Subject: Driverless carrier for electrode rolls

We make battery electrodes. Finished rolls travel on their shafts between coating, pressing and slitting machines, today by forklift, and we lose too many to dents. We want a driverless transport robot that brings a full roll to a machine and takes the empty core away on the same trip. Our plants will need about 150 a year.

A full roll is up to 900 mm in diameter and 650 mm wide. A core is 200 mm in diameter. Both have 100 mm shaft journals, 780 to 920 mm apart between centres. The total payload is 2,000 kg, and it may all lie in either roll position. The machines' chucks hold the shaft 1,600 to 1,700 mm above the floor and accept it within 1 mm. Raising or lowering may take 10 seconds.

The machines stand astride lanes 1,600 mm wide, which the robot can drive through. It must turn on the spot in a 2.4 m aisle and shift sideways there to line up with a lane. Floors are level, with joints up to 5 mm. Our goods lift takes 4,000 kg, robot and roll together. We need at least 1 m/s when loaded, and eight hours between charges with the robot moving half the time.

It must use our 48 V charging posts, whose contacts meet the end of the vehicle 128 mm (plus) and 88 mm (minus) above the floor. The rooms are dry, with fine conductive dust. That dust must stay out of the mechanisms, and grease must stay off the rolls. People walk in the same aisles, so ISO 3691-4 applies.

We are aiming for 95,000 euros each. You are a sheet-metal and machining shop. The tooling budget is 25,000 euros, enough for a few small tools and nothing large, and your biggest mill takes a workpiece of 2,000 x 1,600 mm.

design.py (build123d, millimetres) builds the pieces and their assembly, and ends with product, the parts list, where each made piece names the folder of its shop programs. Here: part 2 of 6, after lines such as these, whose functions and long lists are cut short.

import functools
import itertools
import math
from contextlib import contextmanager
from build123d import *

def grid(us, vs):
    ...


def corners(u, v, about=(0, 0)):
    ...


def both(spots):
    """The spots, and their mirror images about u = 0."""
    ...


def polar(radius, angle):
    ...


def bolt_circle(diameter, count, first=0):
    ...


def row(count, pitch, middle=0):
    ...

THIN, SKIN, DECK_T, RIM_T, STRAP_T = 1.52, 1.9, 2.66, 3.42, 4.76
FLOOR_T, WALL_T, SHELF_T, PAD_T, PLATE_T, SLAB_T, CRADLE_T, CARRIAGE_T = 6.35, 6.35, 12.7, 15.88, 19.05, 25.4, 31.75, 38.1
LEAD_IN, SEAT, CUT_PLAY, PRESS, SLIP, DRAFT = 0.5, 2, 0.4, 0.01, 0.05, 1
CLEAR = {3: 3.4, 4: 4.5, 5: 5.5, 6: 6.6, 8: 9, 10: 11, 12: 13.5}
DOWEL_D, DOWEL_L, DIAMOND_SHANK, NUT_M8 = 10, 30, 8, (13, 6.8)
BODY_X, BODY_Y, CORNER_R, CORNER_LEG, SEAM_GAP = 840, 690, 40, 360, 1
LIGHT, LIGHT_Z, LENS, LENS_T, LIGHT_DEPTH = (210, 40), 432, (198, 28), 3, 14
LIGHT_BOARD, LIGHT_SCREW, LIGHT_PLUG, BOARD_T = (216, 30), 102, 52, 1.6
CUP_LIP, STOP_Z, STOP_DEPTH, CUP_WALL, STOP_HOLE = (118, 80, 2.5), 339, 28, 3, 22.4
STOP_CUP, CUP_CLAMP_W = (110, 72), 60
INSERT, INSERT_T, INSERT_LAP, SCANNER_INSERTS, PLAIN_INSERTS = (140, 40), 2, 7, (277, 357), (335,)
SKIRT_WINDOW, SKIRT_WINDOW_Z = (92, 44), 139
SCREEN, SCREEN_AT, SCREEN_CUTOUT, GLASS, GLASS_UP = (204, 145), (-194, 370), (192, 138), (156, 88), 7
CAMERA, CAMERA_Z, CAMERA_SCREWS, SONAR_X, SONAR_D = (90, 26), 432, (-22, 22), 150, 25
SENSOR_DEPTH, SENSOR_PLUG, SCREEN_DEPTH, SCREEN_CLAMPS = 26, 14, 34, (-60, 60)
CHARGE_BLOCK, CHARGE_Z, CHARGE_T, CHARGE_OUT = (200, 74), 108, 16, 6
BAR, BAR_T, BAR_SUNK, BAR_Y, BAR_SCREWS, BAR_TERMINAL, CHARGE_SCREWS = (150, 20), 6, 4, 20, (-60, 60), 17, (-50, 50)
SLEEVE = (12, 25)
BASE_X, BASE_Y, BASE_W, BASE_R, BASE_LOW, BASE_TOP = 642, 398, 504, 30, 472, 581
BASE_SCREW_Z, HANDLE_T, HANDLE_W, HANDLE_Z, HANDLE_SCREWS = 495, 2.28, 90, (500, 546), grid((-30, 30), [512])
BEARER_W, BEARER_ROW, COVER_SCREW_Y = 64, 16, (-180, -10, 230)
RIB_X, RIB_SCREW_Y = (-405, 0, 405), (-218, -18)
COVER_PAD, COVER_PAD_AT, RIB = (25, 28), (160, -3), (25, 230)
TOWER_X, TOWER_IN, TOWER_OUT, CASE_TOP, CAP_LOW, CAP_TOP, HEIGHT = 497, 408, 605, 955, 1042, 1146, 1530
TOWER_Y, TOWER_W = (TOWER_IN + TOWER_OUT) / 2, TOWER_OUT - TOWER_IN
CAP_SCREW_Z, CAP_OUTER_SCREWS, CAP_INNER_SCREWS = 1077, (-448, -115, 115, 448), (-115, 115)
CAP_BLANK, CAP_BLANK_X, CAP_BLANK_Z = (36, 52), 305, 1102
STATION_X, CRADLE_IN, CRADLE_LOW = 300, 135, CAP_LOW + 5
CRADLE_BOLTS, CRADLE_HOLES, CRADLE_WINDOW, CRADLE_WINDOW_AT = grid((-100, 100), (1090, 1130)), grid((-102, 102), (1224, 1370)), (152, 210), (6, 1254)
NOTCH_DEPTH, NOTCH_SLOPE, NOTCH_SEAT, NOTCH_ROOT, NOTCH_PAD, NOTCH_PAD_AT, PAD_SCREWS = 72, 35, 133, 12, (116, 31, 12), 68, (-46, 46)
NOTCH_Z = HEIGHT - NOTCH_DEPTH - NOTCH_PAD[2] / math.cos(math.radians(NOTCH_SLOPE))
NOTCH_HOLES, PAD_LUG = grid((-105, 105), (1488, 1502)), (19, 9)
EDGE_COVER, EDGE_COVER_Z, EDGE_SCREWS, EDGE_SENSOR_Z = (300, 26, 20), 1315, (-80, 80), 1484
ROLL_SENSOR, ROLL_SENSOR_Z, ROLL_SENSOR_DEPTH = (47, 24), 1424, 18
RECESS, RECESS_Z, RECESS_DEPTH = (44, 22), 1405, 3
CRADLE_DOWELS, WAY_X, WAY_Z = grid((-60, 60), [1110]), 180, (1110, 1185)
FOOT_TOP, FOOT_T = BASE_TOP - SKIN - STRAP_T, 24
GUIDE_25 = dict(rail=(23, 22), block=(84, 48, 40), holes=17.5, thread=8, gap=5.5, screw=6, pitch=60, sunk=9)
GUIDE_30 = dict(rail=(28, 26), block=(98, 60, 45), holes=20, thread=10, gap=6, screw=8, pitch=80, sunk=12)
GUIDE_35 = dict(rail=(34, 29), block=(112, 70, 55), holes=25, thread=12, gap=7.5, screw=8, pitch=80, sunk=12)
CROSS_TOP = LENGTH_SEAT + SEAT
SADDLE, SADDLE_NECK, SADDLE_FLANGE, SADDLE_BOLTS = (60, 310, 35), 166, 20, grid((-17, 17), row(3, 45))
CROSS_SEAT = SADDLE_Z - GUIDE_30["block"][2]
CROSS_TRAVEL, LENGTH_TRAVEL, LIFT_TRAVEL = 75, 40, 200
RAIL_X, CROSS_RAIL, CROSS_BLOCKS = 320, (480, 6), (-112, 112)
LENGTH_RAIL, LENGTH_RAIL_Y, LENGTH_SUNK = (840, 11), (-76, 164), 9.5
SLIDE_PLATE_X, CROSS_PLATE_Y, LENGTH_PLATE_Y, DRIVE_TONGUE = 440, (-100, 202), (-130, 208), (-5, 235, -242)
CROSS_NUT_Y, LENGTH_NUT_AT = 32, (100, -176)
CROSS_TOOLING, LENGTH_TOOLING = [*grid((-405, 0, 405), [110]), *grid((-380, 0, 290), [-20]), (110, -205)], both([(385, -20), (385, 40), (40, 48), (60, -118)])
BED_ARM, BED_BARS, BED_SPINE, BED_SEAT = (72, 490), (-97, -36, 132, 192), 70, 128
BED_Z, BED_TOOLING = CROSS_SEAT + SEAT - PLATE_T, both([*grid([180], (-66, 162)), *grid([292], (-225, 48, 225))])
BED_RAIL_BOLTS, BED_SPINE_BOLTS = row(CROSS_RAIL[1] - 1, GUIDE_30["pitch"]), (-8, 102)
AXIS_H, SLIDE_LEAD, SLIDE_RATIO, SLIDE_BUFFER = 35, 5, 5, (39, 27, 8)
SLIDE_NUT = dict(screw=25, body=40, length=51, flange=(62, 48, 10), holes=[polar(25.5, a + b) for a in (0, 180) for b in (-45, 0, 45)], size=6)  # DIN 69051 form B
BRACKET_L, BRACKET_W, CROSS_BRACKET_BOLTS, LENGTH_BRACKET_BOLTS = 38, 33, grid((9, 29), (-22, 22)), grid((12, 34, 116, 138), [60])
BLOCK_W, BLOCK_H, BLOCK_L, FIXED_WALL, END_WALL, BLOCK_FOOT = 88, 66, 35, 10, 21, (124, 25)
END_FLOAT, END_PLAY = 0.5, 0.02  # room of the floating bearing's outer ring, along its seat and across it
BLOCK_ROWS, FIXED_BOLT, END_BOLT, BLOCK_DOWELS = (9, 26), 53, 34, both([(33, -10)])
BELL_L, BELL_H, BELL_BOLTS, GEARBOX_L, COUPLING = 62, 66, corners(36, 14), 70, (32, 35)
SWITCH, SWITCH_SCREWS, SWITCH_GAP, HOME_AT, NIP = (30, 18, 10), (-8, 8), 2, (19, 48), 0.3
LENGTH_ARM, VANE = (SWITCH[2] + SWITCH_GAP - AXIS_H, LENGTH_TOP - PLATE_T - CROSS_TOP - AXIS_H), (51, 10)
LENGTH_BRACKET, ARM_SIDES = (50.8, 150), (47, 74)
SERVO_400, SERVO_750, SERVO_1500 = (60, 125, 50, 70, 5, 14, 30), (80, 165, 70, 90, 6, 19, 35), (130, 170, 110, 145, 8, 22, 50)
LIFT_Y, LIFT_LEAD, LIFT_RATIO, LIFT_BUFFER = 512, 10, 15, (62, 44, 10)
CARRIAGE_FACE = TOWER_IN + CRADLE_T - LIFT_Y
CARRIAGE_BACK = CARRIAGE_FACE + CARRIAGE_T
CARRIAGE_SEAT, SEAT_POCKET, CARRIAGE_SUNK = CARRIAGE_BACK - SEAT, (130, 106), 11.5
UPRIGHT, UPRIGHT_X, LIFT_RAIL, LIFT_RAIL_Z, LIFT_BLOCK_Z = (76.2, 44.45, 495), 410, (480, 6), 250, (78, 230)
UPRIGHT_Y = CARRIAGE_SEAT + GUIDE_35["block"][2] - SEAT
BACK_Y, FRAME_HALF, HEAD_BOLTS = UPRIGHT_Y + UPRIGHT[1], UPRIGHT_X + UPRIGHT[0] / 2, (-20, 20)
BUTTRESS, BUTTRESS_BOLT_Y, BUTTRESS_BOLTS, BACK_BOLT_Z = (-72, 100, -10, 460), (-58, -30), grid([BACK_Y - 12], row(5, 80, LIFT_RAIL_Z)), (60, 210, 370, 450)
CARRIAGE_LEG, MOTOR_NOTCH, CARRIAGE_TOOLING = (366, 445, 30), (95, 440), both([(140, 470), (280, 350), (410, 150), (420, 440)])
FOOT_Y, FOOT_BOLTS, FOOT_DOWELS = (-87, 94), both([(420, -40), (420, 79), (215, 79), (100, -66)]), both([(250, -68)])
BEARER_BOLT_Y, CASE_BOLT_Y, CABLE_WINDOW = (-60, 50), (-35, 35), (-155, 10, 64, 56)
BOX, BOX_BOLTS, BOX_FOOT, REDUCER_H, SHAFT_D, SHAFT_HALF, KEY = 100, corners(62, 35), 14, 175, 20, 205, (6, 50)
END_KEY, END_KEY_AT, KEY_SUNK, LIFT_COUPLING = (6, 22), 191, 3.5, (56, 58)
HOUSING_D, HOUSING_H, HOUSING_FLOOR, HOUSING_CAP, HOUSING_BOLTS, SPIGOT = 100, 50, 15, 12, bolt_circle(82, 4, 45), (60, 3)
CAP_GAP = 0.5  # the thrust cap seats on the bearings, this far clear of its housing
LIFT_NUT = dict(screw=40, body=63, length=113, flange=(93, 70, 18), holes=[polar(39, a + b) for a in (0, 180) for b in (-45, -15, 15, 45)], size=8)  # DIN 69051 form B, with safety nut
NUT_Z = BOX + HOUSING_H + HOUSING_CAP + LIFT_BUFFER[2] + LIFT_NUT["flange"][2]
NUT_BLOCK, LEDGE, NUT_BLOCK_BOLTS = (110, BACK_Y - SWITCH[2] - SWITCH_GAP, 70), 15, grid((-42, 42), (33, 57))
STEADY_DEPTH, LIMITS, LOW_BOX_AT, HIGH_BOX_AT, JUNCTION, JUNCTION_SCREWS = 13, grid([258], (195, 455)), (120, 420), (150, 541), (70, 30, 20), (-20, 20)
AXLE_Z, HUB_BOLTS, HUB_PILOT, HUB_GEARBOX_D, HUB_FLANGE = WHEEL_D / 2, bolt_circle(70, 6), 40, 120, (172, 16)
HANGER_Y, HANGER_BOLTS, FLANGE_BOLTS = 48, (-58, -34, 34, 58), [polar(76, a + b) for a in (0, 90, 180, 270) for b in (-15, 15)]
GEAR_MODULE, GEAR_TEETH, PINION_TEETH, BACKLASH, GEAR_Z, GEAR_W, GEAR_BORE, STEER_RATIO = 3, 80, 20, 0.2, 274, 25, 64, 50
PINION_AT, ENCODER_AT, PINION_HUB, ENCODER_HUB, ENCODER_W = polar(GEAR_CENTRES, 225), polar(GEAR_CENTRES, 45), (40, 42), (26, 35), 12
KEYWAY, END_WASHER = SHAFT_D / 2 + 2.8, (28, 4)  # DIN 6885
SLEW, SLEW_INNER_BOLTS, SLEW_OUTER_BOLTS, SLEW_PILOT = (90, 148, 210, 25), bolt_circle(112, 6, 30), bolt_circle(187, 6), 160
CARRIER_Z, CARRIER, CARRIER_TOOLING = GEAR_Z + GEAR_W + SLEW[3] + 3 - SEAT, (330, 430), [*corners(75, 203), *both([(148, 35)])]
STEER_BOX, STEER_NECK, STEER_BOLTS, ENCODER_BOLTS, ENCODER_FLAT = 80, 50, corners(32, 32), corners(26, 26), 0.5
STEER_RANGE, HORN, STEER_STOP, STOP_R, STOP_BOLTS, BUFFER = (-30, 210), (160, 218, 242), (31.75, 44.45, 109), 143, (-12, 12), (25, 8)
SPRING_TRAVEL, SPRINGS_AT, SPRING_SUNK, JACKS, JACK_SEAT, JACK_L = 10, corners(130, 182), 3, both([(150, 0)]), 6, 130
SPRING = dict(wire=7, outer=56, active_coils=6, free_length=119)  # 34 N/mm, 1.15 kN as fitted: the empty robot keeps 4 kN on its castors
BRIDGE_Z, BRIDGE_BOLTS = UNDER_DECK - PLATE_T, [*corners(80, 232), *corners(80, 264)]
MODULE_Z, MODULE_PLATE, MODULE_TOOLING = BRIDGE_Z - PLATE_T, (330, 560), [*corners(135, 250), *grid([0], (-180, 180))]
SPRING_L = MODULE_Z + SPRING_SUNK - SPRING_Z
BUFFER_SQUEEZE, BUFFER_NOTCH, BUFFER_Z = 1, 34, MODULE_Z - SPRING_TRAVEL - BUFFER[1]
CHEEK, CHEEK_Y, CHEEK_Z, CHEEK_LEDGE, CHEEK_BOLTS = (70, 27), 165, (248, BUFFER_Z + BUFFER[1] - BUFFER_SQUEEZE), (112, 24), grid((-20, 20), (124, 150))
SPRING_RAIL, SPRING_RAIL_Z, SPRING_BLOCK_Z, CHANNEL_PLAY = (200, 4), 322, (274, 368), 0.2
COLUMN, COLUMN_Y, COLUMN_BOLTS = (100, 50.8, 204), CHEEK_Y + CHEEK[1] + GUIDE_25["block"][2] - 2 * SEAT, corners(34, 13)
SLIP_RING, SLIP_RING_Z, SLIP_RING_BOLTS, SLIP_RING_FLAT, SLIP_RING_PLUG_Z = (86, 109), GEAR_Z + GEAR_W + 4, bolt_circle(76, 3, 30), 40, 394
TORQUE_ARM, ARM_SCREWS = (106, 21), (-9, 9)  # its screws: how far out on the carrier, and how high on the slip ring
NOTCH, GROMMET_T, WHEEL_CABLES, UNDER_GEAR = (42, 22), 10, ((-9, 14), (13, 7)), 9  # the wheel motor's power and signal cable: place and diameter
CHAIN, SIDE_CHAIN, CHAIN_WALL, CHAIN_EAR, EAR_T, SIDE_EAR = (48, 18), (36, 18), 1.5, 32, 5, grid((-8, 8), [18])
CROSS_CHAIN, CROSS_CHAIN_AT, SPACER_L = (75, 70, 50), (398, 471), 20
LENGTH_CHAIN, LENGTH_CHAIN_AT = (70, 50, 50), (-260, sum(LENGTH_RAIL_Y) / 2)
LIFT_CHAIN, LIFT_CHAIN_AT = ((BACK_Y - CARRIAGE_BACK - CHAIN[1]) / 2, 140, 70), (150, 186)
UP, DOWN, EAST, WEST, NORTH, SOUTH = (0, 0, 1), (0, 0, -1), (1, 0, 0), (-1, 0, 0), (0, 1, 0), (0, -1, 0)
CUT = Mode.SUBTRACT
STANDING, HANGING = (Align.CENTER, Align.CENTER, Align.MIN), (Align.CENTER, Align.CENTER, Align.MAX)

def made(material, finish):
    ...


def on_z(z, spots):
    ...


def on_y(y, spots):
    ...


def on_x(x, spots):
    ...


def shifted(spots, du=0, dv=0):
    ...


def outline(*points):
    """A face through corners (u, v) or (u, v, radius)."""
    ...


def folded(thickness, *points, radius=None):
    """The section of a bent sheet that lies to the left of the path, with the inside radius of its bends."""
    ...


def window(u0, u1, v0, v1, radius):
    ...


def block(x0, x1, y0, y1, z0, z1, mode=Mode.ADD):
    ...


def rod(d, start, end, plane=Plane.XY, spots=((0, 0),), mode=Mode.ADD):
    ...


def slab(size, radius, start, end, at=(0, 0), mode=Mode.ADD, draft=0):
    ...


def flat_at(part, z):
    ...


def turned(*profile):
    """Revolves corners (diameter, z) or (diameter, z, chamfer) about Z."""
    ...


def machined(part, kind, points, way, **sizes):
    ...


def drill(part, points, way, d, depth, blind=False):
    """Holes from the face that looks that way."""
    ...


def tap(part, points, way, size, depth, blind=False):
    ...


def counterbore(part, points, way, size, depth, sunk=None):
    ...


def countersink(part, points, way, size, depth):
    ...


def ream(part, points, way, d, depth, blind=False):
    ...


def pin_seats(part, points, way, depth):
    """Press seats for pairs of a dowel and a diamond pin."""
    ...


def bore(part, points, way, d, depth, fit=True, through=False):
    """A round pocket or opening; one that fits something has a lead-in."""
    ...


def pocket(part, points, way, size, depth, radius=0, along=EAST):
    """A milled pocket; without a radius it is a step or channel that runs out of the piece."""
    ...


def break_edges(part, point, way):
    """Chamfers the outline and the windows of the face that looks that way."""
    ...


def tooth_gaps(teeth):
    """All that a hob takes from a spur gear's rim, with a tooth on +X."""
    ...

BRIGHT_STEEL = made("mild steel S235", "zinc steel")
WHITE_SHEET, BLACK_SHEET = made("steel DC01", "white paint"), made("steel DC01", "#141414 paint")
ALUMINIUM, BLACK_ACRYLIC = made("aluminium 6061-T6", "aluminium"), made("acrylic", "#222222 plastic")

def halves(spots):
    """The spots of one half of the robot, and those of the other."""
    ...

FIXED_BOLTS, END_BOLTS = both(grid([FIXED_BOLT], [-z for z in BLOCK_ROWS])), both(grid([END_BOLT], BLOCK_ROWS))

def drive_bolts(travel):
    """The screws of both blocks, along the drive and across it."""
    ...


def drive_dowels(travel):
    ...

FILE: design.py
# ---------------------------------------------------------------- Fittings in the panels; Z = 0 is the panel's outer face


@made("PC-ABS", "#1a1a1a plastic")
def make_light_housing():
    with BuildPart() as part:
        slab(LIGHT, 2, 0, -SKIN)
        slab((LIGHT[0] + 14, LIGHT[1] + 9), 4, -SKIN, -SKIN - 2.5)
        slab((LENS[0] + 1, LENS[1] - 1), 4, -SKIN, -LIGHT_DEPTH, draft=DRAFT)
        with BuildSketch(Plane.XY.offset(-SKIN)), Locations(*both([(LIGHT_SCREW, 0)])):
            Circle(3.5)
        extrude(amount=SKIN - LIGHT_DEPTH, taper=DRAFT)
        fillet(flat_at(part, -SKIN - 2.5).inner_wires().edges(), 0.8)
        slab((LENS[0] + CUT_PLAY, LENS[1] + CUT_PLAY), 2, 0, -LENS_T, mode=CUT)
        slab((LENS[0] - 5, LENS[1] - 6), 2, -LIGHT_DEPTH, 0, mode=CUT, draft=DRAFT)
        with BuildSketch(Plane.XY.offset(-LIGHT_DEPTH)), Locations(*both([(LIGHT_SCREW, 0)])):
            Circle(1.2)
        extrude(amount=LIGHT_DEPTH - 2.5, taper=0.6 * DRAFT, mode=CUT)
    return part.part


@made("acrylic", "#2f4a2c plastic")
def make_light_lens():
    with BuildPart() as part:
        slab(LENS, 2, 0, -LENS_T)
    return part.part


@made("FR4", "white")
def make_light_board():
    with BuildPart() as part:
        with BuildSketch():
            Rectangle(*LIGHT_BOARD)
            with Locations(*both([(LIGHT_SCREW, 0)])):
                Circle(1.6, mode=CUT)
        extrude(amount=BOARD_T)
    return part.part


@made("PC-ABS", "#1a1a1a plastic")
def make_stop_cup():
    """Its lip lies on the panel's face, and takes a blow on the button into the steel."""
    (length, width), lip = STOP_CUP, CUP_LIP[2]
    with BuildPart() as part:
        slab(CUP_LIP[:2], 10, 0, lip)
        slab(STOP_CUP, 8, 0, -STOP_DEPTH - CUP_WALL, draft=DRAFT)
        slab((length - 2 * CUP_WALL, width - 2 * CUP_WALL), 8 - CUP_WALL, lip, -STOP_DEPTH, mode=CUT, draft=DRAFT)
        fillet(flat_at(part, lip).inner_wires().edges(), CUP_WALL / 2)
        fillet(flat_at(part, -STOP_DEPTH).edges(), CUP_WALL / 2)
        fillet(flat_at(part, -STOP_DEPTH - CUP_WALL).edges(), 1.5 * CUP_WALL)
        rod(STOP_HOLE, -STOP_DEPTH, -STOP_DEPTH - CUP_WALL, mode=CUT)  # IEC 60947-5-1, 22 mm
    return part.part


CUP_BACK = STOP_DEPTH + CUP_WALL + NIP


@made("galvanised steel DX51D", "zinc steel")
def make_cup_clamp():
    """Stands on the back of the panel, just clear of the cup's floor: the button's mounting ring draws the cup's lip tight."""
    half = STOP_CUP[1] / 2 + 2
    with BuildPart() as part:
        with BuildSketch(Plane.YZ):
            add(folded(SKIN, (half, -SKIN), (half, -CUP_BACK), (-half, -CUP_BACK), (-half, -SKIN)))
        extrude(amount=CUP_CLAMP_W / 2, both=True)
        rod(STOP_HOLE, -CUP_BACK, -CUP_BACK - SKIN, mode=CUT)
    return part.part


def insert(size, radius):
    with BuildPart() as part:
        slab(size, radius, 0, INSERT_T)
    return part.part


@BLACK_ACRYLIC
def make_antenna_window():
    return insert(INSERT, 4)


@BLACK_ACRYLIC
def make_skirt_window():
    return insert(SKIRT_WINDOW, 6)


@BLACK_ACRYLIC
def make_cap_blank():
    return insert(CAP_BLANK, 4)


@WHITE_SHEET
def make_sensor_bracket():
    with BuildPart() as part:
        with BuildSketch(Plane.YZ.offset(-55)):
            add(folded(SKIN, (18, -SENSOR_DEPTH), (-20, -SENSOR_DEPTH), (-20, -SKIN), (-45, -SKIN)))
        extrude(amount=SONAR_X + 75)
        rod(CLEAR[4], -SENSOR_DEPTH, -SENSOR_DEPTH - SKIN, spots=grid((*CAMERA_SCREWS, SONAR_X), [0]), mode=CUT)
    return part.part


@made("galvanised steel DX51D", "zinc steel")
def make_screen_clamp():
    """Draws the screen's bezel against the panel."""
    half = SCREEN_CUTOUT[1] / 2 + 3
    with BuildPart() as part:
        with BuildSketch(Plane.YZ):
            add(folded(SKIN, (half, -SKIN), (half, -SCREEN_DEPTH), (-half, -SCREEN_DEPTH), (-half, -SKIN)))
        extrude(amount=12, both=True)
        rod(CLEAR[4], -SCREEN_DEPTH, -SCREEN_DEPTH - SKIN, mode=CUT)
    return part.part


@made("acetal (POM)", "#1a1a1a plastic")
def make_charge_block():
    with BuildPart() as part:
        slab(CHARGE_BLOCK, 3, 0, -CHARGE_T)
        pocket(part, on_z(0, grid([0], (-BAR_Y, BAR_Y))), UP, (BAR[0] + 0.2, BAR[1] + 0.2), BAR_SUNK, 3.5)
        counterbore(part, on_z(0, grid(CHARGE_SCREWS, [0])), UP, 5, CHARGE_T)
        tap(part, on_z(-BAR_SUNK, grid(BAR_SCREWS, (-BAR_Y, BAR_Y))), UP, 5, CHARGE_T - BAR_SUNK)
        drill(part, on_z(-BAR_SUNK, halves([(-BAR_TERMINAL, BAR_Y)])), UP, SLEEVE[0] + 0.5, CHARGE_T - BAR_SUNK)
    return part.part


@made("brass C360", "brass")
def make_charge_bar():
    with BuildPart() as part:
        slab(BAR, 3.5, 0, -BAR_T)
        countersink(part, on_z(0, grid(BAR_SCREWS, [0])), UP, 5, BAR_T)
        countersink(part, [(-BAR_TERMINAL, 0, 0)], UP, 6, BAR_T)
    return part.part


# ---------------------------------------------------------------- Drive module


# The steering stops stand where the hanger's horn ends its swing, each with its buffer toward +Y
STEER_STOPS = [
    Rot(0, 0, STEER_RANGE[0]) * Pos(STOP_R, HANGER_Y - BUFFER[1] - STEER_STOP[1] / 2, CARRIER_Z),
    Rot(0, 0, STEER_RANGE[1]) * Pos(STOP_R, HANGER_Y + CRADLE_T + BUFFER[1] + STEER_STOP[1] / 2, CARRIER_Z) * Rot(0, 0, 180),
]
STEER_STOP_BOLTS = [tuple((place * Pos(0, y)).position)[:2] for place in STEER_STOPS for y in STOP_BOLTS]
COLUMN_TOP_BOLTS = halves(shifted(COLUMN_BOLTS, 0, COLUMN_Y + COLUMN[1] / 2))


@BRIGHT_STEEL
def make_carrier_plate():
    """The slewing ring's seat is milled in one set-up with its pilot and those of both pinions."""
    with BuildPart() as part:
        with BuildSketch():
            RectangleRounded(*CARRIER, 15)
            Circle(SLEW_PILOT / 2 - 1, mode=CUT)
            with Locations(PINION_AT):
                Circle(24, mode=CUT)
            with Locations(ENCODER_AT):
                Circle(17, mode=CUT)
            for side in (-1, 1):
                window(-CHEEK[0] / 2 - 4, CHEEK[0] / 2 + 4, side * (CHEEK_Y - 1), side * CARRIER[1], 4)
        extrude(amount=PLATE_T)
        drill(part, on_z(0, CARRIER_TOOLING), DOWN, CLEAR[6], PLATE_T)
        bore(part, [(0, 0, 0)], DOWN, SLEW[2] + 2, SEAT, fit=False)
        bore(part, [(0, 0, SEAT)], DOWN, SLEW_PILOT + SLIP, PLATE_T - SEAT, through=True)
        bore(part, on_z(0, [PINION_AT]), DOWN, 50 + SLIP, PLATE_T, through=True)
        bore(part, on_z(0, [ENCODER_AT]), DOWN, 36 + SLIP, PLATE_T, through=True)
        bore(part, on_z(PLATE_T, SPRINGS_AT), UP, SPRING["outer"] + 1, SPRING_SUNK, fit=False)
        tap(part, on_z(PLATE_T, shifted(STEER_BOLTS, *PINION_AT)), UP, 6, PLATE_T)
        tap(part, on_z(PLATE_T, shifted(ENCODER_BOLTS, *ENCODER_AT) + grid(TORQUE_ARM[:1], ARM_SCREWS)), UP, 4, 10, blind=True)
        tap(part, on_z(PLATE_T, JACKS), UP, 10, PLATE_T)
        counterbore(part, on_z(PLATE_T, SLEW_OUTER_BOLTS), UP, 8, PLATE_T)
        counterbore(part, on_z(PLATE_T, halves(CHEEK_BOLTS) + STEER_STOP_BOLTS), UP, 10, PLATE_T)
    return part.part


@ALUMINIUM
def make_module_plate():
    """With two jack screws it cages the springs, so that the module goes in as one.
    Run down from under the hatch, these screws lift the wheel off the floor, and a dead robot rolls on its castors."""
    with BuildPart() as part:
        with BuildSketch():
            RectangleRounded(*MODULE_PLATE, 30)
            window(-42, 125, -135, 135, 25)
            with Locations(PINION_AT):
                RectangleRounded(STEER_BOX + 8, STEER_BOX + 8, 8, mode=CUT)
        extrude(amount=PLATE_T)
        drill(part, on_z(0, MODULE_TOOLING), DOWN, CLEAR[6], PLATE_T)
        drill(part, on_z(0, BRIDGE_BOLTS), DOWN, CLEAR[12], PLATE_T)
        pocket(part, [(PINION_AT[0], 20, 0)], DOWN, (200, SERVO_400[0] + 8), 3, 10, along=NORTH)  # room for the steering motor
        bore(part, on_z(0, SPRINGS_AT), DOWN, SPRING["outer"] + 1, SPRING_SUNK, fit=False)
        counterbore(part, on_z(PLATE_T, COLUMN_TOP_BOLTS), UP, 12, PLATE_T)
        counterbore(part, on_z(PLATE_T, JACKS), UP, 10, PLATE_T, PLATE_T - JACK_SEAT)
    return part.part


@ALUMINIUM
def make_guide_column():
    """Hangs from the module plate; its channel backs up the rail's screws against the wheel's pull."""
    width, depth, height = COLUMN
    with BuildPart() as part:
        block(-width / 2, width / 2, 0, depth, 0, -height)
        pocket(part, [(0, 0, -height / 2)], SOUTH, (height + 50, GUIDE_25["rail"][0] + CHANNEL_PLAY), SEAT, along=UP)
        tap(part, on_y(SEAT, grid([0], row(SPRING_RAIL[1], GUIDE_25["pitch"], SPRING_RAIL_Z - MODULE_Z))), SOUTH, 6, 15, blind=True)
        tap(part, on_z(0, shifted(COLUMN_BOLTS, 0, depth / 2)), UP, 12, 27, blind=True)
    return part.part


CHEEK_BLOCK_BOLTS = [spot for z in SPRING_BLOCK_Z for spot in corners(GUIDE_25["holes"], GUIDE_25["holes"], (0, z - CARRIER_Z))]


@ALUMINIUM
def make_carrier_cheek():
    """Its ledge is screwed under the carrier. One guide block lies above the carrier and one below, both in its channel.
    The lands beside the buffer's notch meet the module plate before the steering motor can."""
    (width, thick), (low, high), reach = CHEEK, (z - CARRIER_Z for z in CHEEK_Z), CHEEK_Y - CHEEK_LEDGE[0]
    with BuildPart() as part:
        block(-width / 2, width / 2, -reach, thick, low, high)
        pocket(part, [(0, thick, high)], NORTH, (BUFFER_NOTCH, 2 * (CHEEK_Z[1] - BUFFER_Z)), thick + 1, 4)
        for z0, z1 in ((0, high + 25), (low - 25, -CHEEK_LEDGE[1])):
            pocket(part, [(0, -reach, (z0 + z1) / 2)], SOUTH, (width + 50, z1 - z0), reach)
        pocket(part, [(0, thick, (low + high) / 2)], NORTH, (high - low + 50, GUIDE_25["block"][1] + CHANNEL_PLAY), SEAT, along=UP)
        counterbore(part, on_y(0, CHEEK_BLOCK_BOLTS), SOUTH, 6, thick - SEAT)
        tap(part, on_z(0, shifted(CHEEK_BOLTS, 0, -CHEEK_Y)), UP, 10, CHEEK_LEDGE[1])
    return part.part


@BRIGHT_STEEL
def make_steering_stop():
    with BuildPart() as part:
        Box(*STEER_STOP, align=HANGING)
        tap(part, on_z(0, grid([0], STOP_BOLTS)), UP, 10, 19, blind=True)
    return part.part


@made("galvanised steel DX51D", "zinc steel")
def make_torque_arm():
    """Keeps the slip ring's case from turning, and gives way to its run-out."""
    out, high = TORQUE_ARM
    with BuildPart() as part:
        with BuildSketch(Plane.XZ):
            add(folded(SKIN, (SLIP_RING_FLAT, high + 7), (SLIP_RING_FLAT, 0), (out + 7, 0)))
        extrude(amount=ARM_SCREWS[1] + 7, both=True)
        rod(CLEAR[4], 0, SKIN, spots=grid([out], ARM_SCREWS), mode=CUT)
        rod(CLEAR[4], SLIP_RING_FLAT, SLIP_RING_FLAT + SKIN, Plane.YZ, grid(ARM_SCREWS, [high]), CUT)
    return part.part


@made("spring steel", "#1f4fa0 paint")
def make_suspension_spring():
    with BuildPart() as part:
        rod(SPRING["outer"], 0, SPRING_L)
        rod(SPRING["outer"] - 2 * SPRING["wire"], 0, SPRING_L, mode=CUT)
    return part.part


@made("steel C45", "blackened steel")
def make_steering_gear():
    tip, pilot = GEAR_MODULE * (GEAR_TEETH + 2), SLEW[0] - SLIP
    with BuildPart() as part:
        turned((GEAR_BORE, 0, 1), (tip, 0), (tip, GEAR_W), (pilot, GEAR_W), (pilot, GEAR_W + 4, LEAD_IN), (GEAR_BORE, GEAR_W + 4, 1))
        extrude(tooth_gaps(GEAR_TEETH), amount=GEAR_W, mode=CUT)
        tap(part, on_z(GEAR_W, SLEW_INNER_BOLTS), UP, 8, GEAR_W)
        drill(part, on_z(GEAR_W + 4, SLIP_RING_BOLTS), UP, CLEAR[4], GEAR_W + 4)
        counterbore(part, on_z(GEAR_W, grid(HANGER_BOLTS, [HANGER_Y + CRADLE_T / 2])), UP, 12, GEAR_W)
    return part.part


def pinion(width, hub, shaft):
    tip = GEAR_MODULE * (PINION_TEETH + 2)
    turned((shaft, 0, LEAD_IN), (tip, 0), (tip, width), (hub[0], width), (hub[0], hub[1], LEAD_IN), (shaft, hub[1], LEAD_IN))
    extrude(tooth_gaps(PINION_TEETH), amount=width, mode=CUT)


@made("steel C45", "blackened steel")
def make_steering_pinion():
    """An end screw and washer draw it up against the shoulder of its keyed shaft."""
    with BuildPart() as part:
        pinion(GEAR_W, PINION_HUB, SHAFT_D)
        block(0, KEYWAY, -KEY[0] / 2, KEY[0] / 2, 0, PINION_HUB[1], CUT)
    return part.part


@made("steel C45", "blackened steel")
def make_encoder_pinion():
    """Its set screw stands in a notch of the encoder's shaft, which keeps it from turning and from dropping."""
    with BuildPart() as part:
        pinion(ENCODER_W, ENCODER_HUB, 10)
        tap(part, [(-ENCODER_HUB[0] / 2, 0, ENCODER_HUB[1] - 8)], WEST, 4, (ENCODER_HUB[0] - 10) / 2 + 1)
    return part.part


def cable_notch(top):
    half, low = NOTCH[0] / 2, top - NOTCH[1]
    return [(half, top), (half, low, 10), (-half, low, 10), (-half, top)]


@made("rubber", "black rubber")
def make_cable_grommet():
    """Grips the wheel motor's cables and keeps them off the tyre; it is slit to go on."""
    with BuildPart() as part:
        with BuildSketch():
            add(outline(*cable_notch(0)))
            for x, d in WHEEL_CABLES:
                with Locations((-x, -UNDER_GEAR)):
                    Circle(d / 2, mode=CUT)
                with Locations((-x, 0)):
                    Rectangle(d / 2, 2 * UNDER_GEAR, mode=CUT)
        extrude(amount=GROMMET_T)
    return part.part


@BRIGHT_STEEL
def make_wheel_hanger():
    """Carries the hub gearbox under the steering gear; the motor's cables pass through its notch, and its horn meets the steering stops."""
    top, radius, (tip, low, high) = GEAR_Z - AXLE_Z, HUB_FLANGE[0] / 2 + 2, HORN
    horn = [(-70, high - AXLE_Z, 10), (-tip, high - AXLE_Z, 3), (-tip, low - AXLE_Z, 3), (-radius, low - AXLE_Z, 10)]
    with BuildPart() as part:
        with BuildSketch():
            add(outline((-radius, -radius, radius - 8), (radius, -radius, radius - 8), (radius, 60, 60), (70, top), *cable_notch(top), (-70, top), *horn))
        extrude(amount=-CRADLE_T)
        bore(part, [(0, 0, 0)], UP, HUB_GEARBOX_D + SLIP, CRADLE_T, through=True)
        tap(part, on_z(0, FLANGE_BOLTS), UP, 8, 16, blind=True)
        tap(part, on_y(top, grid(HANGER_BOLTS, [-CRADLE_T / 2])), NORTH, 12, 22, blind=True)
    return part.part


# ---------------------------------------------------------------- Slides
# The plates' origin is the middle of the slide base.


def block_holes(guide, places):
    return [spot for place in places for spot in corners(guide["holes"], guide["holes"], place)]


BED_BOLTS = both(grid([RAIL_X], BED_RAIL_BOLTS)) + grid([0], BED_SPINE_BOLTS)

@ALUMINIUM
def make_slide_bed():
    """Carries both cross rails and the blocks of the cross screw on seats that are milled to one level in one set-up."""
    (width, length), (y0, y1, y2, y3) = BED_ARM, BED_BARS
    inner, outer, half = RAIL_X - width / 2, RAIL_X + width / 2, length / 2
    side = [(inner, y0, 5), (inner, -half, 5), (outer, -half, 5), (outer, half, 5), (inner, half, 5), (inner, y3, 5)]
    across = lambda spots: [(-y, x + CROSS_NUT_Y) for x, y in spots]
    with BuildPart() as part:
        with BuildSketch():
            add(outline(*side, *[(-x, *rest) for x, *rest in reversed(side)]))
            for way in (-1, 1):
                window(way * BED_SPINE, way * inner, y1, y2, 20)
        extrude(amount=-PLATE_T)
        drill(part, on_z(0, BED_TOOLING), UP, CLEAR[6], PLATE_T)
        pocket(part, on_z(0, grid((3 - RAIL_X, 3 + RAIL_X), [0])), UP, (length + 50, GUIDE_30["rail"][0] + 6), SEAT, along=NORTH)
        pocket(part, [(0, 0, 0)], UP, (length + 50, BED_SEAT), SEAT, along=NORTH)
        counterbore(part, on_z(-SEAT, BED_BOLTS), UP, 10, PLATE_T - SEAT)
        tap(part, on_z(-SEAT, both(grid([RAIL_X], row(CROSS_RAIL[1], GUIDE_30["pitch"]))) + across(drive_bolts(CROSS_TRAVEL))), UP, 8, PLATE_T - SEAT)
        pin_seats(part, on_z(-SEAT, across(drive_dowels(CROSS_TRAVEL))), UP, PLATE_T - SEAT)
        tap(part, on_z(-SEAT, across(shifted(grid(SWITCH_SCREWS, [0]), *HOME_AT))), UP, 3, 8, blind=True)
    return part.part


@made("steel C45", "zinc steel")
def make_saddle():
    width, length, height = SADDLE
    with BuildPart() as part:
        slab((length, width), 3, 0, height)
        pocket(part, on_z(height, both([((SADDLE_NECK + length + 50) / 4, 0)])), UP, ((length + 50 - SADDLE_NECK) / 2, width + 50), height - SADDLE_FLANGE)
        counterbore(part, on_z(SADDLE_FLANGE, block_holes(GUIDE_30, grid(CROSS_BLOCKS, [0]))), UP, 8, SADDLE_FLANGE)
        tap(part, on_z(height, [(y, x) for x, y in SADDLE_BOLTS]), UP, 10, 20, blind=True)
    return part.part


CROSS_PLATE_BOLTS = both(shifted(SADDLE_BOLTS, RAIL_X))
CROSS_NUT_BOLTS = [(y, x + CROSS_NUT_Y) for x, y in CROSS_BRACKET_BOLTS]
CROSS_CHAIN_BOLTS = shifted(both([(CHAIN_EAR, -CROSS_CHAIN[2])]), CROSS_CHAIN_AT[0], CROSS_CHAIN_AT[1] - BASE_Y)
LENGTH_BLOCKS = grid((-RAIL_X, RAIL_X), LENGTH_RAIL_Y)
FIXED_EAR_BOLTS, MOVING_EAR_BOLTS = (
    shifted([(x, way * (LENGTH_CHAIN[0] - y)) for x, y in SIDE_EAR], LENGTH_CHAIN_AT[0] + run, LENGTH_CHAIN_AT[1]) for way, run in zip((-1, 1), LENGTH_CHAIN[1:])
)


@made("structural steel S355", "zinc steel")
def make_cross_plate():
    """Is solid round both saddles, where the outer rail overhangs them: 180 MPa if the cross drive's rated force meets a raised cradle."""
    (y0, y1), half, (left, right, tip) = CROSS_PLATE_Y, SLIDE_PLATE_X, DRIVE_TONGUE
    with BuildPart() as part:
        with BuildSketch():
            add(outline((-half, y0, 15), (left, y0, 20), (left, tip, 8), (right, tip, 8), (right, y0, 20), (half, y0, 15), (half, y1, 15), (-half, y1, 15)))
            for side in (-1, 1):
                window(side * 55, side * 165, -40, 135, 20)
            window(CROSS_CHAIN_AT[0] - CHAIN[0] / 2 - 10, CROSS_CHAIN_AT[0] + CHAIN[0] / 2, -48, -8, 8)
        extrude(amount=-PLATE_T)
        drill(part, on_z(0, CROSS_TOOLING), UP, CLEAR[6], PLATE_T)
        pocket(part, on_z(0, grid([0], [y + 3 for y in LENGTH_RAIL_Y])), UP, (2 * half + 50, GUIDE_30["rail"][0] + 6), SEAT)
        tap(part, on_z(-SEAT, grid(row(LENGTH_RAIL[1], GUIDE_30["pitch"]), LENGTH_RAIL_Y)), UP, 8, PLATE_T - SEAT)
        counterbore(part, on_z(0, CROSS_PLATE_BOLTS), UP, 10, PLATE_T)
        counterbore(part, on_z(0, CROSS_NUT_BOLTS), UP, 8, PLATE_T)
        counterbore(part, on_z(0, CROSS_CHAIN_BOLTS), UP, 5, PLATE_T)
        tap(part, on_z(0, shifted(drive_bolts(LENGTH_TRAVEL), *LENGTH_NUT_AT)), UP, 8, PLATE_T)
        pin_seats(part, on_z(0, shifted(drive_dowels(LENGTH_TRAVEL), *LENGTH_NUT_AT)), UP, PLATE_T)
        tap(part, on_z(0, shifted(shifted(grid(SWITCH_SCREWS, [0]), *HOME_AT), *LENGTH_NUT_AT)), UP, 3, 8, blind=True)
        tap(part, on_z(0, FIXED_EAR_BOLTS), UP, 5, 10, blind=True)
    return part.part


@BRIGHT_STEEL
def make_length_plate():
    (y0, y1), half, tower = LENGTH_PLATE_Y, SLIDE_PLATE_X, LIFT_Y - BASE_Y
    with BuildPart() as part:
        with BuildSketch():
            add(outline((-half, y0, 15), (half, y0, 15), (half, y1, 15), (-half, y1, 15)))
            window(15 - COVER_PAD_AT[0], COVER_PAD_AT[0] - 15, -80, 15, 25)
            for side in (-1, 1):
                window(side * (COVER_PAD_AT[0] + 15), side * 270, -80, 15, 25)
            window(-105, 105, 80, 175, 25)
            with Locations((CABLE_WINDOW[0], CABLE_WINDOW[1] + tower)):
                RectangleRounded(*CABLE_WINDOW[2:], 15, mode=CUT)
        extrude(amount=-PLATE_T)
        drill(part, on_z(0, LENGTH_TOOLING), UP, CLEAR[6], PLATE_T)
        pocket(part, on_z(-PLATE_T, grid([0], [y + 2 for y in LENGTH_RAIL_Y])), DOWN, (2 * half + 50, GUIDE_30["block"][1] + 4), SEAT)
        counterbore(part, on_z(0, block_holes(GUIDE_30, LENGTH_BLOCKS)), UP, 8, PLATE_T - SEAT, LENGTH_SUNK)
        counterbore(part, on_z(0, shifted(LENGTH_BRACKET_BOLTS, *LENGTH_NUT_AT)), UP, 10, PLATE_T)
        counterbore(part, on_z(0, MOVING_EAR_BOLTS), UP, 5, PLATE_T)
        tap(part, on_z(0, shifted(FOOT_BOLTS, 0, tower)), UP, 12, PLATE_T)
        pin_seats(part, on_z(0, shifted(FOOT_DOWELS, 0, tower)), UP, PLATE_T)
    return part.part


# The parts of a slide drive lie along Z, with Y up.


@made("steel C45", "blackened steel")
def make_fixed_block():
    """Holds the pair of 7204 bearings. They stand out as the pilot of the bell, which nips them clear of this block.
    A dowel and a diamond pin take the screw's thrust, and four screws in its feet the moment."""
    length, (width, foot) = BLOCK_L - NIP, BLOCK_FOOT
    with BuildPart() as part:
        slab((width, BLOCK_H), 2, 0, -length, (0, BLOCK_H / 2 - AXIS_H))
        bore(part, [(0, 0, -length)], DOWN, 47, length - FIXED_WALL)
        bore(part, [(0, 0, -FIXED_WALL)], DOWN, 38, 2, fit=False)
        bore(part, [(0, 0, 2 - FIXED_WALL)], DOWN, SLIDE_BUFFER[1], FIXED_WALL - 2, fit=False, through=True)
        tap(part, on_z(-length, BELL_BOLTS), DOWN, 5, 11, blind=True)
        pocket(part, on_y(BLOCK_H - AXIS_H, both([(BLOCK_W / 2 + 20, -length / 2)])), NORTH, (length + 50, 40), BLOCK_H - foot, along=UP)
        drill(part, on_y(foot - AXIS_H, FIXED_BOLTS), NORTH, CLEAR[8], foot)
        ream(part, on_y(-AXIS_H, BLOCK_DOWELS), SOUTH, DOWEL_D + 0.02, 16, blind=True)
    return part.part


@made("steel C45", "blackened steel")
def make_end_block():
    """The outer ring of its 6004 bearing slides in the seat, clear of the shoulder."""
    shoulder = END_WALL - END_FLOAT
    with BuildPart() as part:
        slab((BLOCK_W, BLOCK_H), 2, 0, BLOCK_L, (0, BLOCK_H / 2 - AXIS_H))
        bore(part, [(0, 0, BLOCK_L)], UP, 42 + END_PLAY, BLOCK_L - shoulder)
        bore(part, [(0, 0, shoulder)], UP, 34, 2, fit=False)
        bore(part, [(0, 0, shoulder - 2)], UP, SLIDE_BUFFER[1], shoulder - 2, fit=False, through=True)
        counterbore(part, on_y(BLOCK_H - AXIS_H, END_BOLTS), NORTH, 8, BLOCK_H)
    return part.part


@ALUMINIUM
def make_coupling_bell():
    with BuildPart() as part:
        slab((BLOCK_W, BELL_H), 3, 0, -BELL_L)
        bore(part, [(0, 0, 0)], UP, 47 + SLIP, 3)
        bore(part, [(0, 0, -3)], UP, 42, BELL_L - 7, fit=False, through=True)
        counterbore(part, on_z(0, bolt_circle(SERVO_400[3], 4, 45)), UP, 5, BELL_L)
        bore(part, [(0, 0, -BELL_L)], DOWN, SERVO_400[2] + SLIP, 4)
        counterbore(part, on_z(-BELL_L, BELL_BOLTS), DOWN, 5, BELL_L)
        drill(part, on_y(BELL_H / 2, grid([0], (-20, -40))), NORTH, 12, BELL_H / 2 - 18)
    return part.part


def nut_seat(part):
    bore(part, [(0, 0, 0)], DOWN, SLIDE_NUT["body"] + SLIP, BRACKET_L, through=True)
    tap(part, on_z(0, SLIDE_NUT["holes"]), DOWN, 6, 12, blind=True)


@made("steel C45", "blackened steel")
def make_cross_nut_bracket():
    """Its vane passes over the home switch."""
    low, top, under, (reach, thick) = 5 - AXIS_H, CROSS_TOP - PLATE_T - CROSS_SEAT - AXIS_H, LENGTH_ARM[0], VANE
    vane = [(BRACKET_W + low - under, low, 2), (BRACKET_W, under, 10), (reach, under, 2), (reach, under + thick, 2), (BRACKET_W, under + thick, 10)]
    with BuildPart() as part:
        with BuildSketch():
            add(outline((-BRACKET_W, low, 2), *vane, (BRACKET_W, top, 2), (-BRACKET_W, top, 2)))
        extrude(amount=BRACKET_L)
        nut_seat(part)
        tap(part, on_y(top, [(y, x) for x, y in CROSS_BRACKET_BOLTS]), NORTH, 8, 17, blind=True)
    return part.part


@BRIGHT_STEEL
def make_length_nut_bracket():
    """Its long arm takes the moment of the screw's thrust on four M10, and passes over the home switch."""
    (height, length), (inner, outer), (under, arm) = LENGTH_BRACKET, ARM_SIDES, LENGTH_ARM
    with BuildPart() as part:
        with BuildSketch(Plane.XZ):
            add(outline((-BRACKET_W, 0), (outer, 0), (outer, length), (inner, length), (inner, BRACKET_L, 8), (-BRACKET_W, BRACKET_L)))
        extrude(amount=height / 2, both=True)
        for way, face, depth in ((NORTH, height / 2, height / 2 - arm), (SOUTH, -height / 2, height / 2 + under)):
            pocket(part, [(BRACKET_W + 30, face, length / 2)], way, (length + 50, 60), depth, along=UP)
        nut_seat(part)
        tap(part, on_y(arm, [(y, x) for x, y in LENGTH_BRACKET_BOLTS]), NORTH, 10, arm - under)
    return part.part


def ring(outside, inside, thickness):
    with BuildPart() as part:
        rod(outside, 0, thickness)
        rod(inside, 0, thickness, mode=CUT)
    return part.part


@made("rubber", "black rubber")
def make_slide_buffer():
    return ring(*SLIDE_BUFFER)


@made("rubber", "black rubber")
def make_lift_buffer():
    return ring(*LIFT_BUFFER)


# ---------------------------------------------------------------- Tower frame and lift


HEAD_PLATE_BOLTS = both(shifted(grid(HEAD_BOLTS, [0]), UPRIGHT_X, UPRIGHT_Y + UPRIGHT[1] / 2))
HEAD_TOOLING = both([(140, 25), (430, -15)])
BUTTRESS_FOOT_BOLTS, BACK_BOLTS = both(grid([FRAME_HALF + PAD_T / 2], BUTTRESS_BOLT_Y)), both(grid([UPRIGHT_X], BACK_BOLT_Z))


@BRIGHT_STEEL
def make_tower_foot():
    """Uprights and gearboxes stand on its milled top."""
    (y0, y1), half = FOOT_Y, TOWER_X + BEARER_W / 2
    with BuildPart() as part:
        with BuildSketch():
            add(outline((-half, y0, 10), (half, y0, 10), (half, y1, 10), (-half, y1, 10)))
            for side in (-1, 1):
                window(side * 82, side * 218, -45, 58, 20)
        extrude(amount=-FOOT_T)
        counterbore(part, on_z(0, FOOT_BOLTS), UP, 12, FOOT_T)
        counterbore(part, on_z(-FOOT_T, HEAD_PLATE_BOLTS), DOWN, 12, FOOT_T)
        counterbore(part, on_z(-FOOT_T, BUTTRESS_FOOT_BOLTS), DOWN, 10, FOOT_T)
        ream(part, on_z(-FOOT_T, FOOT_DOWELS), DOWN, DOWEL_D + 0.02, 16, blind=True)
        tap(part, on_z(0, [spot for x in (-STATION_X, 0, STATION_X) for spot in shifted(BOX_BOLTS, x)]), UP, 8, FOOT_T)
        tap(part, on_z(0, grid((-TOWER_X, TOWER_X), BEARER_BOLT_Y)), UP, 6, 14, blind=True)
    return part.part


@BRIGHT_STEEL
def make_upright():
    """Is milled loose, ends and rail seat, and screwed between foot and head plate."""
    width, depth, height = UPRIGHT
    with BuildPart() as part:
        block(-width / 2, width / 2, 0, depth, 0, height)
        pocket(part, [(40 - GUIDE_35["rail"][0] / 2, 0, height / 2)], SOUTH, (height + 50, 80), SEAT, along=UP)
        tap(part, on_y(SEAT, grid([0], row(LIFT_RAIL[1], GUIDE_35["pitch"], LIFT_RAIL_Z))), SOUTH, 8, 16, blind=True)
        for z, way in ((0, DOWN), (height, UP)):
            tap(part, on_z(z, grid(HEAD_BOLTS, [depth / 2])), way, 12, 22, blind=True)
        drill(part, on_x(width / 2, shifted(BUTTRESS_BOLTS, -UPRIGHT_Y)), EAST, CLEAR[10], width)
        tap(part, on_y(depth, grid([0], BACK_BOLT_Z)), NORTH, 6, 12, blind=True)
    return part.part


@BRIGHT_STEEL
def make_buttress():
    """Braces an upright across the tower, where the roll leans and sways."""
    toe, knee, nose, top = BUTTRESS
    with BuildPart() as part:
        with BuildSketch(Plane.YZ):
            add(outline((toe, 0), (BACK_Y, 0), (BACK_Y, top, 5), (nose, top, 10), (toe, knee, 30)))
        extrude(amount=PAD_T / 2, both=True)
        tap(part, on_x(PAD_T / 2, BUTTRESS_BOLTS), EAST, 10, PAD_T)
        tap(part, on_z(0, grid([0], BUTTRESS_BOLT_Y)), DOWN, 10, 19, blind=True)
    return part.part


LIMIT_SCREWS = [(x + u, z) for x, z in LIMITS for u in SWITCH_SCREWS]


@ALUMINIUM
def make_back_plate():
    half, low, top = UPRIGHT_X + 20, 30, UPRIGHT[2] - 15
    with BuildPart() as part:
        with BuildSketch(Plane.XZ):
            add(outline((-half, low, 5), (half, low, 5), (half, top, 5), (-half, top, 5)))
            window(-300, 70, low + 70, top - 70, 40)
        extrude(amount=-WALL_T)
        countersink(part, on_y(WALL_T, BACK_BOLTS), NORTH, 6, WALL_T)
        tap(part, on_y(0, LIMIT_SCREWS), SOUTH, 3, WALL_T)
        tap(part, on_y(0, shifted(grid(JUNCTION_SCREWS, [0]), *LOW_BOX_AT)), SOUTH, 4, WALL_T)
        tap(part, on_y(0, shifted(both([(CHAIN_EAR, LIFT_CHAIN[1])]), *LIFT_CHAIN_AT)), SOUTH, 5, WALL_T)
    return part.part


@ALUMINIUM
def make_head_plate():
    """Ties the uprights and steadies both screws. It slides down over their 6005 bearings, which float between its shoulders and buffers.
    It is the lift's upper stop."""
    screws, front = both([(STATION_X, 0)]), CARRIAGE_BACK + 3
    side = [(235, front + JUNCTION[2], 5), (245, front, 5), (FRAME_HALF, front, 10), (FRAME_HALF, BACK_Y, 10)]
    with BuildPart() as part:
        with BuildSketch():
            add(outline(*side, *[(-x, *rest) for x, *rest in reversed(side)]))
        extrude(amount=SLAB_T)
        bore(part, on_z(0, screws), DOWN, 47 + SLIP, STEADY_DEPTH)
        bore(part, on_z(STEADY_DEPTH, screws), DOWN, 42, SLAB_T - STEADY_DEPTH, fit=False, through=True)
        drill(part, on_z(0, HEAD_PLATE_BOLTS), DOWN, CLEAR[12], SLAB_T)
        drill(part, on_z(0, HEAD_TOOLING), DOWN, CLEAR[6], SLAB_T)
    return part.part


@made("steel C45", "blackened steel")
def make_thrust_housing():
    """Stands on a bevel box and takes the lift's load through a pair of 7206 bearings. The cap's spigot nips their outer rings."""
    pilot, sunk, top = SPIGOT[0] - SLIP, -SPIGOT[1], HOUSING_H - CAP_GAP
    with BuildPart() as part:
        turned((52, sunk), (pilot, sunk, LEAD_IN), (pilot, 0), (HOUSING_D, 0, LEAD_IN), (HOUSING_D, top, LEAD_IN), (62, top, LEAD_IN), (62, HOUSING_FLOOR), (52, HOUSING_FLOOR))
        drill(part, on_z(top, HOUSING_BOLTS), UP, CLEAR[6], top)
    return part.part


@made("steel C45", "blackened steel")
def make_thrust_cap():
    pilot, sunk = 62 - SLIP, -SPIGOT[1]
    with BuildPart() as part:
        turned((52, sunk), (pilot, sunk, LEAD_IN), (pilot, 0), (HOUSING_D, 0, LEAD_IN), (HOUSING_D, HOUSING_CAP, LEAD_IN), (42, HOUSING_CAP, LEAD_IN), (42, 0), (52, 0))
        tap(part, on_z(HOUSING_CAP, HOUSING_BOLTS), UP, 6, HOUSING_CAP)
    return part.part


@made("steel C45", "blackened steel")
def make_cross_shaft():
    """One end is plain, for the levelling coupling."""
    with BuildPart() as part:
        turned((0, -SHAFT_HALF), (SHAFT_D - 0.02, -SHAFT_HALF, 1), (SHAFT_D - 0.02, SHAFT_HALF, 1), (0, SHAFT_HALF))
        for (width, length), places in ((KEY, [0]), (END_KEY, [END_KEY_AT])):
            pocket(part, on_y(SHAFT_D / 2, grid([0], places)), NORTH, (length, width), KEY_SUNK, width / 2 - 0.01, along=UP)  # DIN 6885
    return part.part


@BRIGHT_STEEL
def make_nut_block():
    """The carriage stands on its ledge."""
    width, back, height = NUT_BLOCK
    with BuildPart() as part:
        slab((width, back - CARRIAGE_FACE), 3, 0, height, (0, (back + CARRIAGE_FACE) / 2))
        pocket(part, [(0, CARRIAGE_SEAT - 30, height)], UP, (width + 50, 60), height - LEDGE)
        bore(part, [(0, 0, 0)], DOWN, LIFT_NUT["body"] + SLIP, height, through=True)
        tap(part, on_z(0, LIFT_NUT["holes"]), DOWN, 8, 14, blind=True)
        tap(part, on_y(CARRIAGE_SEAT, NUT_BLOCK_BOLTS), SOUTH, 12, 22, blind=True)
    return part.part


CARRIAGE_NUT_BOLTS = both(shifted(NUT_BLOCK_BOLTS, STATION_X, NUT_Z))
CARRIAGE_BLOCK_BOLTS = block_holes(GUIDE_35, grid((-UPRIGHT_X, UPRIGHT_X), LIFT_BLOCK_Z))
CARRIAGE_CHAIN_BOLTS = shifted(both([(CHAIN_EAR, LIFT_CHAIN[2])]), *LIFT_CHAIN_AT)


@ALUMINIUM
def make_lift_carriage():
    """Solid between cradles and guide blocks; its one notch clears the lift motor.
    The seats of the four guide blocks and both nut blocks are milled to one level; the blocks at +X lie against a shoulder."""
    shoulder, (wide_seat, high_seat) = UPRIGHT_X - GUIDE_35["block"][1] / 2, SEAT_POCKET
    seats = grid((2 - shoulder - wide_seat / 2, shoulder + wide_seat / 2), LIFT_BLOCK_Z) + both([(STATION_X, NUT_Z + NUT_BLOCK[2] + 10 - high_seat / 2)])
    wide, ear, top, (inner, outer, low) = TOWER_X - THIN, CRADLE_LOW + 3 - FOOT_TOP, CAP_TOP - THIN - FOOT_TOP, CARRIAGE_LEG
    side = [(*MOTOR_NOTCH, 30), (MOTOR_NOTCH[0], NUT_Z + LEDGE, 10), (inner, NUT_Z + LEDGE, 10), (inner, low, 10), (outer, low, 10), (outer, ear, 8), (wide, ear), (wide, top, 4)]
    with BuildPart() as part:
        with BuildSketch(Plane.XZ):
            add(outline(*side, *[(-x, *rest) for x, *rest in reversed(side)]))
        extrude(amount=-CARRIAGE_T)
        drill(part, on_y(0, CARRIAGE_TOOLING), SOUTH, CLEAR[6], CARRIAGE_T)
        drill(part, on_y(0, CARRIAGE_NUT_BOLTS), SOUTH, CLEAR[12], CARRIAGE_T)
        counterbore(part, on_y(0, CARRIAGE_BLOCK_BOLTS), SOUTH, 8, CARRIAGE_T, CARRIAGE_SUNK)
        pocket(part, on_y(CARRIAGE_T, seats), NORTH, SEAT_POCKET, SEAT, 10)
        drill(part, on_y(0, CARRIAGE_CHAIN_BOLTS), SOUTH, CLEAR[5], CARRIAGE_T)
        drill(part, on_y(0, both([(STATION_X + WAY_X, WAY_Z[0] - FOOT_TOP)])), SOUTH, 16, CARRIAGE_T)
        tap(part, on_y(0, both(shifted(CRADLE_BOLTS, STATION_X, -FOOT_TOP))), SOUTH, 12, 24, blind=True)
        pin_seats(part, on_y(0, [spot for x in (-STATION_X, STATION_X) for spot in shifted(CRADLE_DOWELS, x, -FOOT_TOP)]), SOUTH, CARRIAGE_T)
        tap(part, on_y(CARRIAGE_T, shifted(grid(JUNCTION_SCREWS, [0]), *HIGH_BOX_AT)), NORTH, 4, 10, blind=True)
        for way in (-1, 1):
            tap(part, [(way * wide, SLAB_T / 2, CAP_SCREW_Z - FOOT_TOP)], (way, 0, 0), 4, 10, blind=True)
    return part.part


# ---------------------------------------------------------------- Cradles
# The origin lies on the inner face under the notch, at the cradle's lower edge; Y points outward.


def flank(side, along, above=0):
    """A point on the notch's seat, or above it, as (x, height from the floor)."""
    (u, v), (du, dv) = polar(along, NOTCH_SLOPE), polar(above, NOTCH_SLOPE + 90)
    return side * (u + du), NOTCH_Z + v + dv


def cradle(hand, windowed):
    """hand is the way along X in which the tower's end lies."""
    low = lambda spots: [(hand * x, z - CRADLE_LOW, *rest) for x, z, *rest in spots]
    inner, outer, middle, slope = CRADLE_IN - STATION_X, TOWER_X - STATION_X, CRADLE_T / 2, math.radians(NOTCH_SLOPE)
    lip = flank(1, NOTCH_SEAT)[0] - (HEIGHT - flank(1, NOTCH_SEAT)[1]) * math.tan(slope)
    with BuildPart() as part:
        with BuildSketch(Plane.XZ):
            notch = [(lip, HEIGHT, 1), (*flank(1, NOTCH_SEAT), 6), (0, NOTCH_Z, NOTCH_ROOT), (*flank(-1, NOTCH_SEAT), 6), (-lip, HEIGHT, 1)]
            add(outline(*low([(inner, CRADLE_LOW, 1), (outer, CRADLE_LOW, 1), (outer, HEIGHT, 6), *notch, (inner, HEIGHT, 6)])))
            if windowed:
                with Locations(*low([CRADLE_WINDOW_AT])):
                    RectangleRounded(*CRADLE_WINDOW, 20, mode=CUT)
        extrude(amount=-CRADLE_T)
        break_edges(part, (0, 0, 0), SOUTH)
        break_edges(part, (0, CRADLE_T, 0), NORTH)
        drill(part, on_y(0, low(CRADLE_HOLES)), SOUTH, CLEAR[5], CRADLE_T)
        counterbore(part, on_y(0, low(CRADLE_BOLTS)), SOUTH, 12, CRADLE_T)
        pocket(part, on_y(0, low([(0, ROLL_SENSOR_Z)])), SOUTH, (ROLL_SENSOR[0] + 0.4, ROLL_SENSOR[1] + 0.4), ROLL_SENSOR_DEPTH, 4.5)
        counterbore(part, on_y(CRADLE_T, low([(0, ROLL_SENSOR_Z)])), NORTH, 4, CRADLE_T - ROLL_SENSOR_DEPTH)
        drill(part, on_y(CRADLE_T, low(NOTCH_HOLES)), NORTH, 7, 4, blind=True)
        if not windowed:
            pocket(part, on_y(CRADLE_T, low([(0, RECESS_Z)])), NORTH, RECESS, RECESS_DEPTH, 8)
        ream(part, on_y(CRADLE_T, low(CRADLE_DOWELS)), NORTH, DOWEL_D + 0.02, 16, blind=True)
        for side in (-1, 1):
            seats = [flank(side, NOTCH_PAD_AT + along) for along in PAD_SCREWS]
            tap(part, on_y(middle, shifted(seats, 0, -CRADLE_LOW)), (-side * math.sin(slope), 0, math.cos(slope)), 5, 11, blind=True)
        edge = lambda heights: on_x(hand * outer, grid([middle], [z - CRADLE_LOW for z in heights]))
        tap(part, edge([EDGE_COVER_Z + z for z in EDGE_SCREWS]), (hand, 0, 0), 4, 11, blind=True)
        tap(part, edge([EDGE_SENSOR_Z]), (hand, 0, 0), 3, 8, blind=True)
        # Ways for the sensors' cables
        drill(part, edge([ROLL_SENSOR_Z]), (hand, 0, 0), 16, outer - ROLL_SENSOR[0] / 2 + 1, blind=True)
        drill(part, edge([WAY_Z[1]]), (hand, 0, 0), 16, outer - WAY_X + 4, blind=True)
        drill(part, on_y(CRADLE_T, low([(WAY_X, WAY_Z[0])])), NORTH, 16, middle + 4, blind=True)
        drill(part, [(hand * WAY_X, middle, 0)], DOWN, 13, WAY_Z[1] - CRADLE_LOW + 2, blind=True)
    return part.part


CRADLE_STEEL = made("mild steel S235", "#141414 paint")


@CRADLE_STEEL
def make_near_front_cradle():
    return cradle(1, False)


@CRADLE_STEEL
def make_near_rear_cradle():
    return cradle(-1, True)


@CRADLE_STEEL
def make_far_front_cradle():
    return cradle(-1, False)


@CRADLE_STEEL
def make_far_rear_cradle():
    return cradle(1, True)


@made("alloy steel 42CrMo4", "blackened steel")
def make_notch_pad():
    """The roll's shaft lies on its raised middle, clear of the screws in its two lugs."""
    (length, width, height), (lug, low) = NOTCH_PAD, PAD_LUG
    with BuildPart() as part:
        slab((length, width), 4, 0, height)
        machined(part, "chamfer", [(0, 0, height)], UP, size=3)
        chamfer(part.edges().group_by(Axis.Z)[-1], 3)
        pocket(part, on_z(height, both([(length / 2, 0)])), UP, (width + 50, 2 * lug), height - low, along=NORTH)
        counterbore(part, on_z(low, grid(PAD_SCREWS, [0])), UP, 5, low)
    return part.part


@made("acetal (POM)", "#2a2a2a plastic")
def make_edge_cover():
    length, width, height = EDGE_COVER
    with BuildPart() as part:
        Box(length, width, height, align=STANDING)
        machined(part, "roundover", on_z(height, grid([0], (-width / 2, width / 2))), UP, radius=8, length=length)
        fillet(part.edges().group_by(Axis.Z)[-1].filter_by(Axis.X), 8)
        counterbore(part, on_z(height, grid(EDGE_SCREWS, [0])), UP, 4, height)
        pocket(part, [(0, 0, 0)], DOWN, (length + 50, 16), 11)
    return part.part


# ---------------------------------------------------------------- Covers of base and tower
# The base's covers have their origin on its middle line at the height of its top, the tower's on the tower's middle line.


@BRIGHT_STEEL
def make_cover_bearer():
    half, low, tower = BASE_W / 2 - SKIN, BASE_LOW + 8 - BASE_TOP, TOWER_Y - BASE_Y
    rows = (-BEARER_ROW, BEARER_ROW)
    with BuildPart() as part:
        with BuildSketch(Plane.YZ):
            add(folded(STRAP_T, (half, low), (half, -SKIN), (-half, -SKIN), (-half, low)))
        extrude(amount=BEARER_W / 2, both=True)
        tap(part, on_z(-SKIN, grid(rows, [*COVER_SCREW_Y, *[tower + y for y in CASE_BOLT_Y]])), UP, 4, STRAP_T)
        countersink(part, on_z(-SKIN, grid([0], [LIFT_Y - BASE_Y + y for y in BEARER_BOLT_Y])), UP, 6, STRAP_T)
        for side in (-1, 1):
            tap(part, on_y(side * half, grid(rows, [BASE_SCREW_Z - BASE_TOP])), (0, side, 0), 4, STRAP_T)
    return part.part


def base_cover(side, reach, screws, ribs=()):
    """The wall on that side of the base, and the top as far as the tower."""
    wall, low, screw_x = side * BASE_W / 2, BASE_LOW - BASE_TOP, (BEARER_ROW - TOWER_X, TOWER_X - BEARER_ROW)
    with BuildPart() as part:
        with BuildSketch(Plane.YZ):
            add(folded(SKIN, *[(wall, low), (wall, 0), (reach, 0)][::side]))
        extrude(amount=TOWER_X - SEAM_GAP / 2, both=True)
        rod(5, 0, -SKIN, spots=grid(screw_x, screws) + grid(ribs, RIB_SCREW_Y), mode=CUT)
        rod(5, -wall, -wall + side * SKIN, Plane.XZ, grid(screw_x, [BASE_SCREW_Z - BASE_TOP]), CUT)
    return part.part


@BLACK_SHEET
def make_inner_base_cover():
    return base_cover(-1, TOWER_IN + 1 - BASE_Y, COVER_SCREW_Y[:2], RIB_X)


@BLACK_SHEET
def make_outer_base_cover():
    return base_cover(1, TOWER_OUT - 1 - BASE_Y, COVER_SCREW_Y[2:])


@BRIGHT_STEEL
def make_cover_rib():
    """Stiffens the wide top of the inner base cover."""
    with BuildPart() as part:
        slab(RIB, 5, 0, -STRAP_T, (0, sum(RIB_SCREW_Y) / 2))
        tap(part, on_z(0, grid([0], RIB_SCREW_Y)), UP, 4, STRAP_T)
    return part.part


HOOD_L = BASE_X - TOWER_X - SEAM_GAP / 2
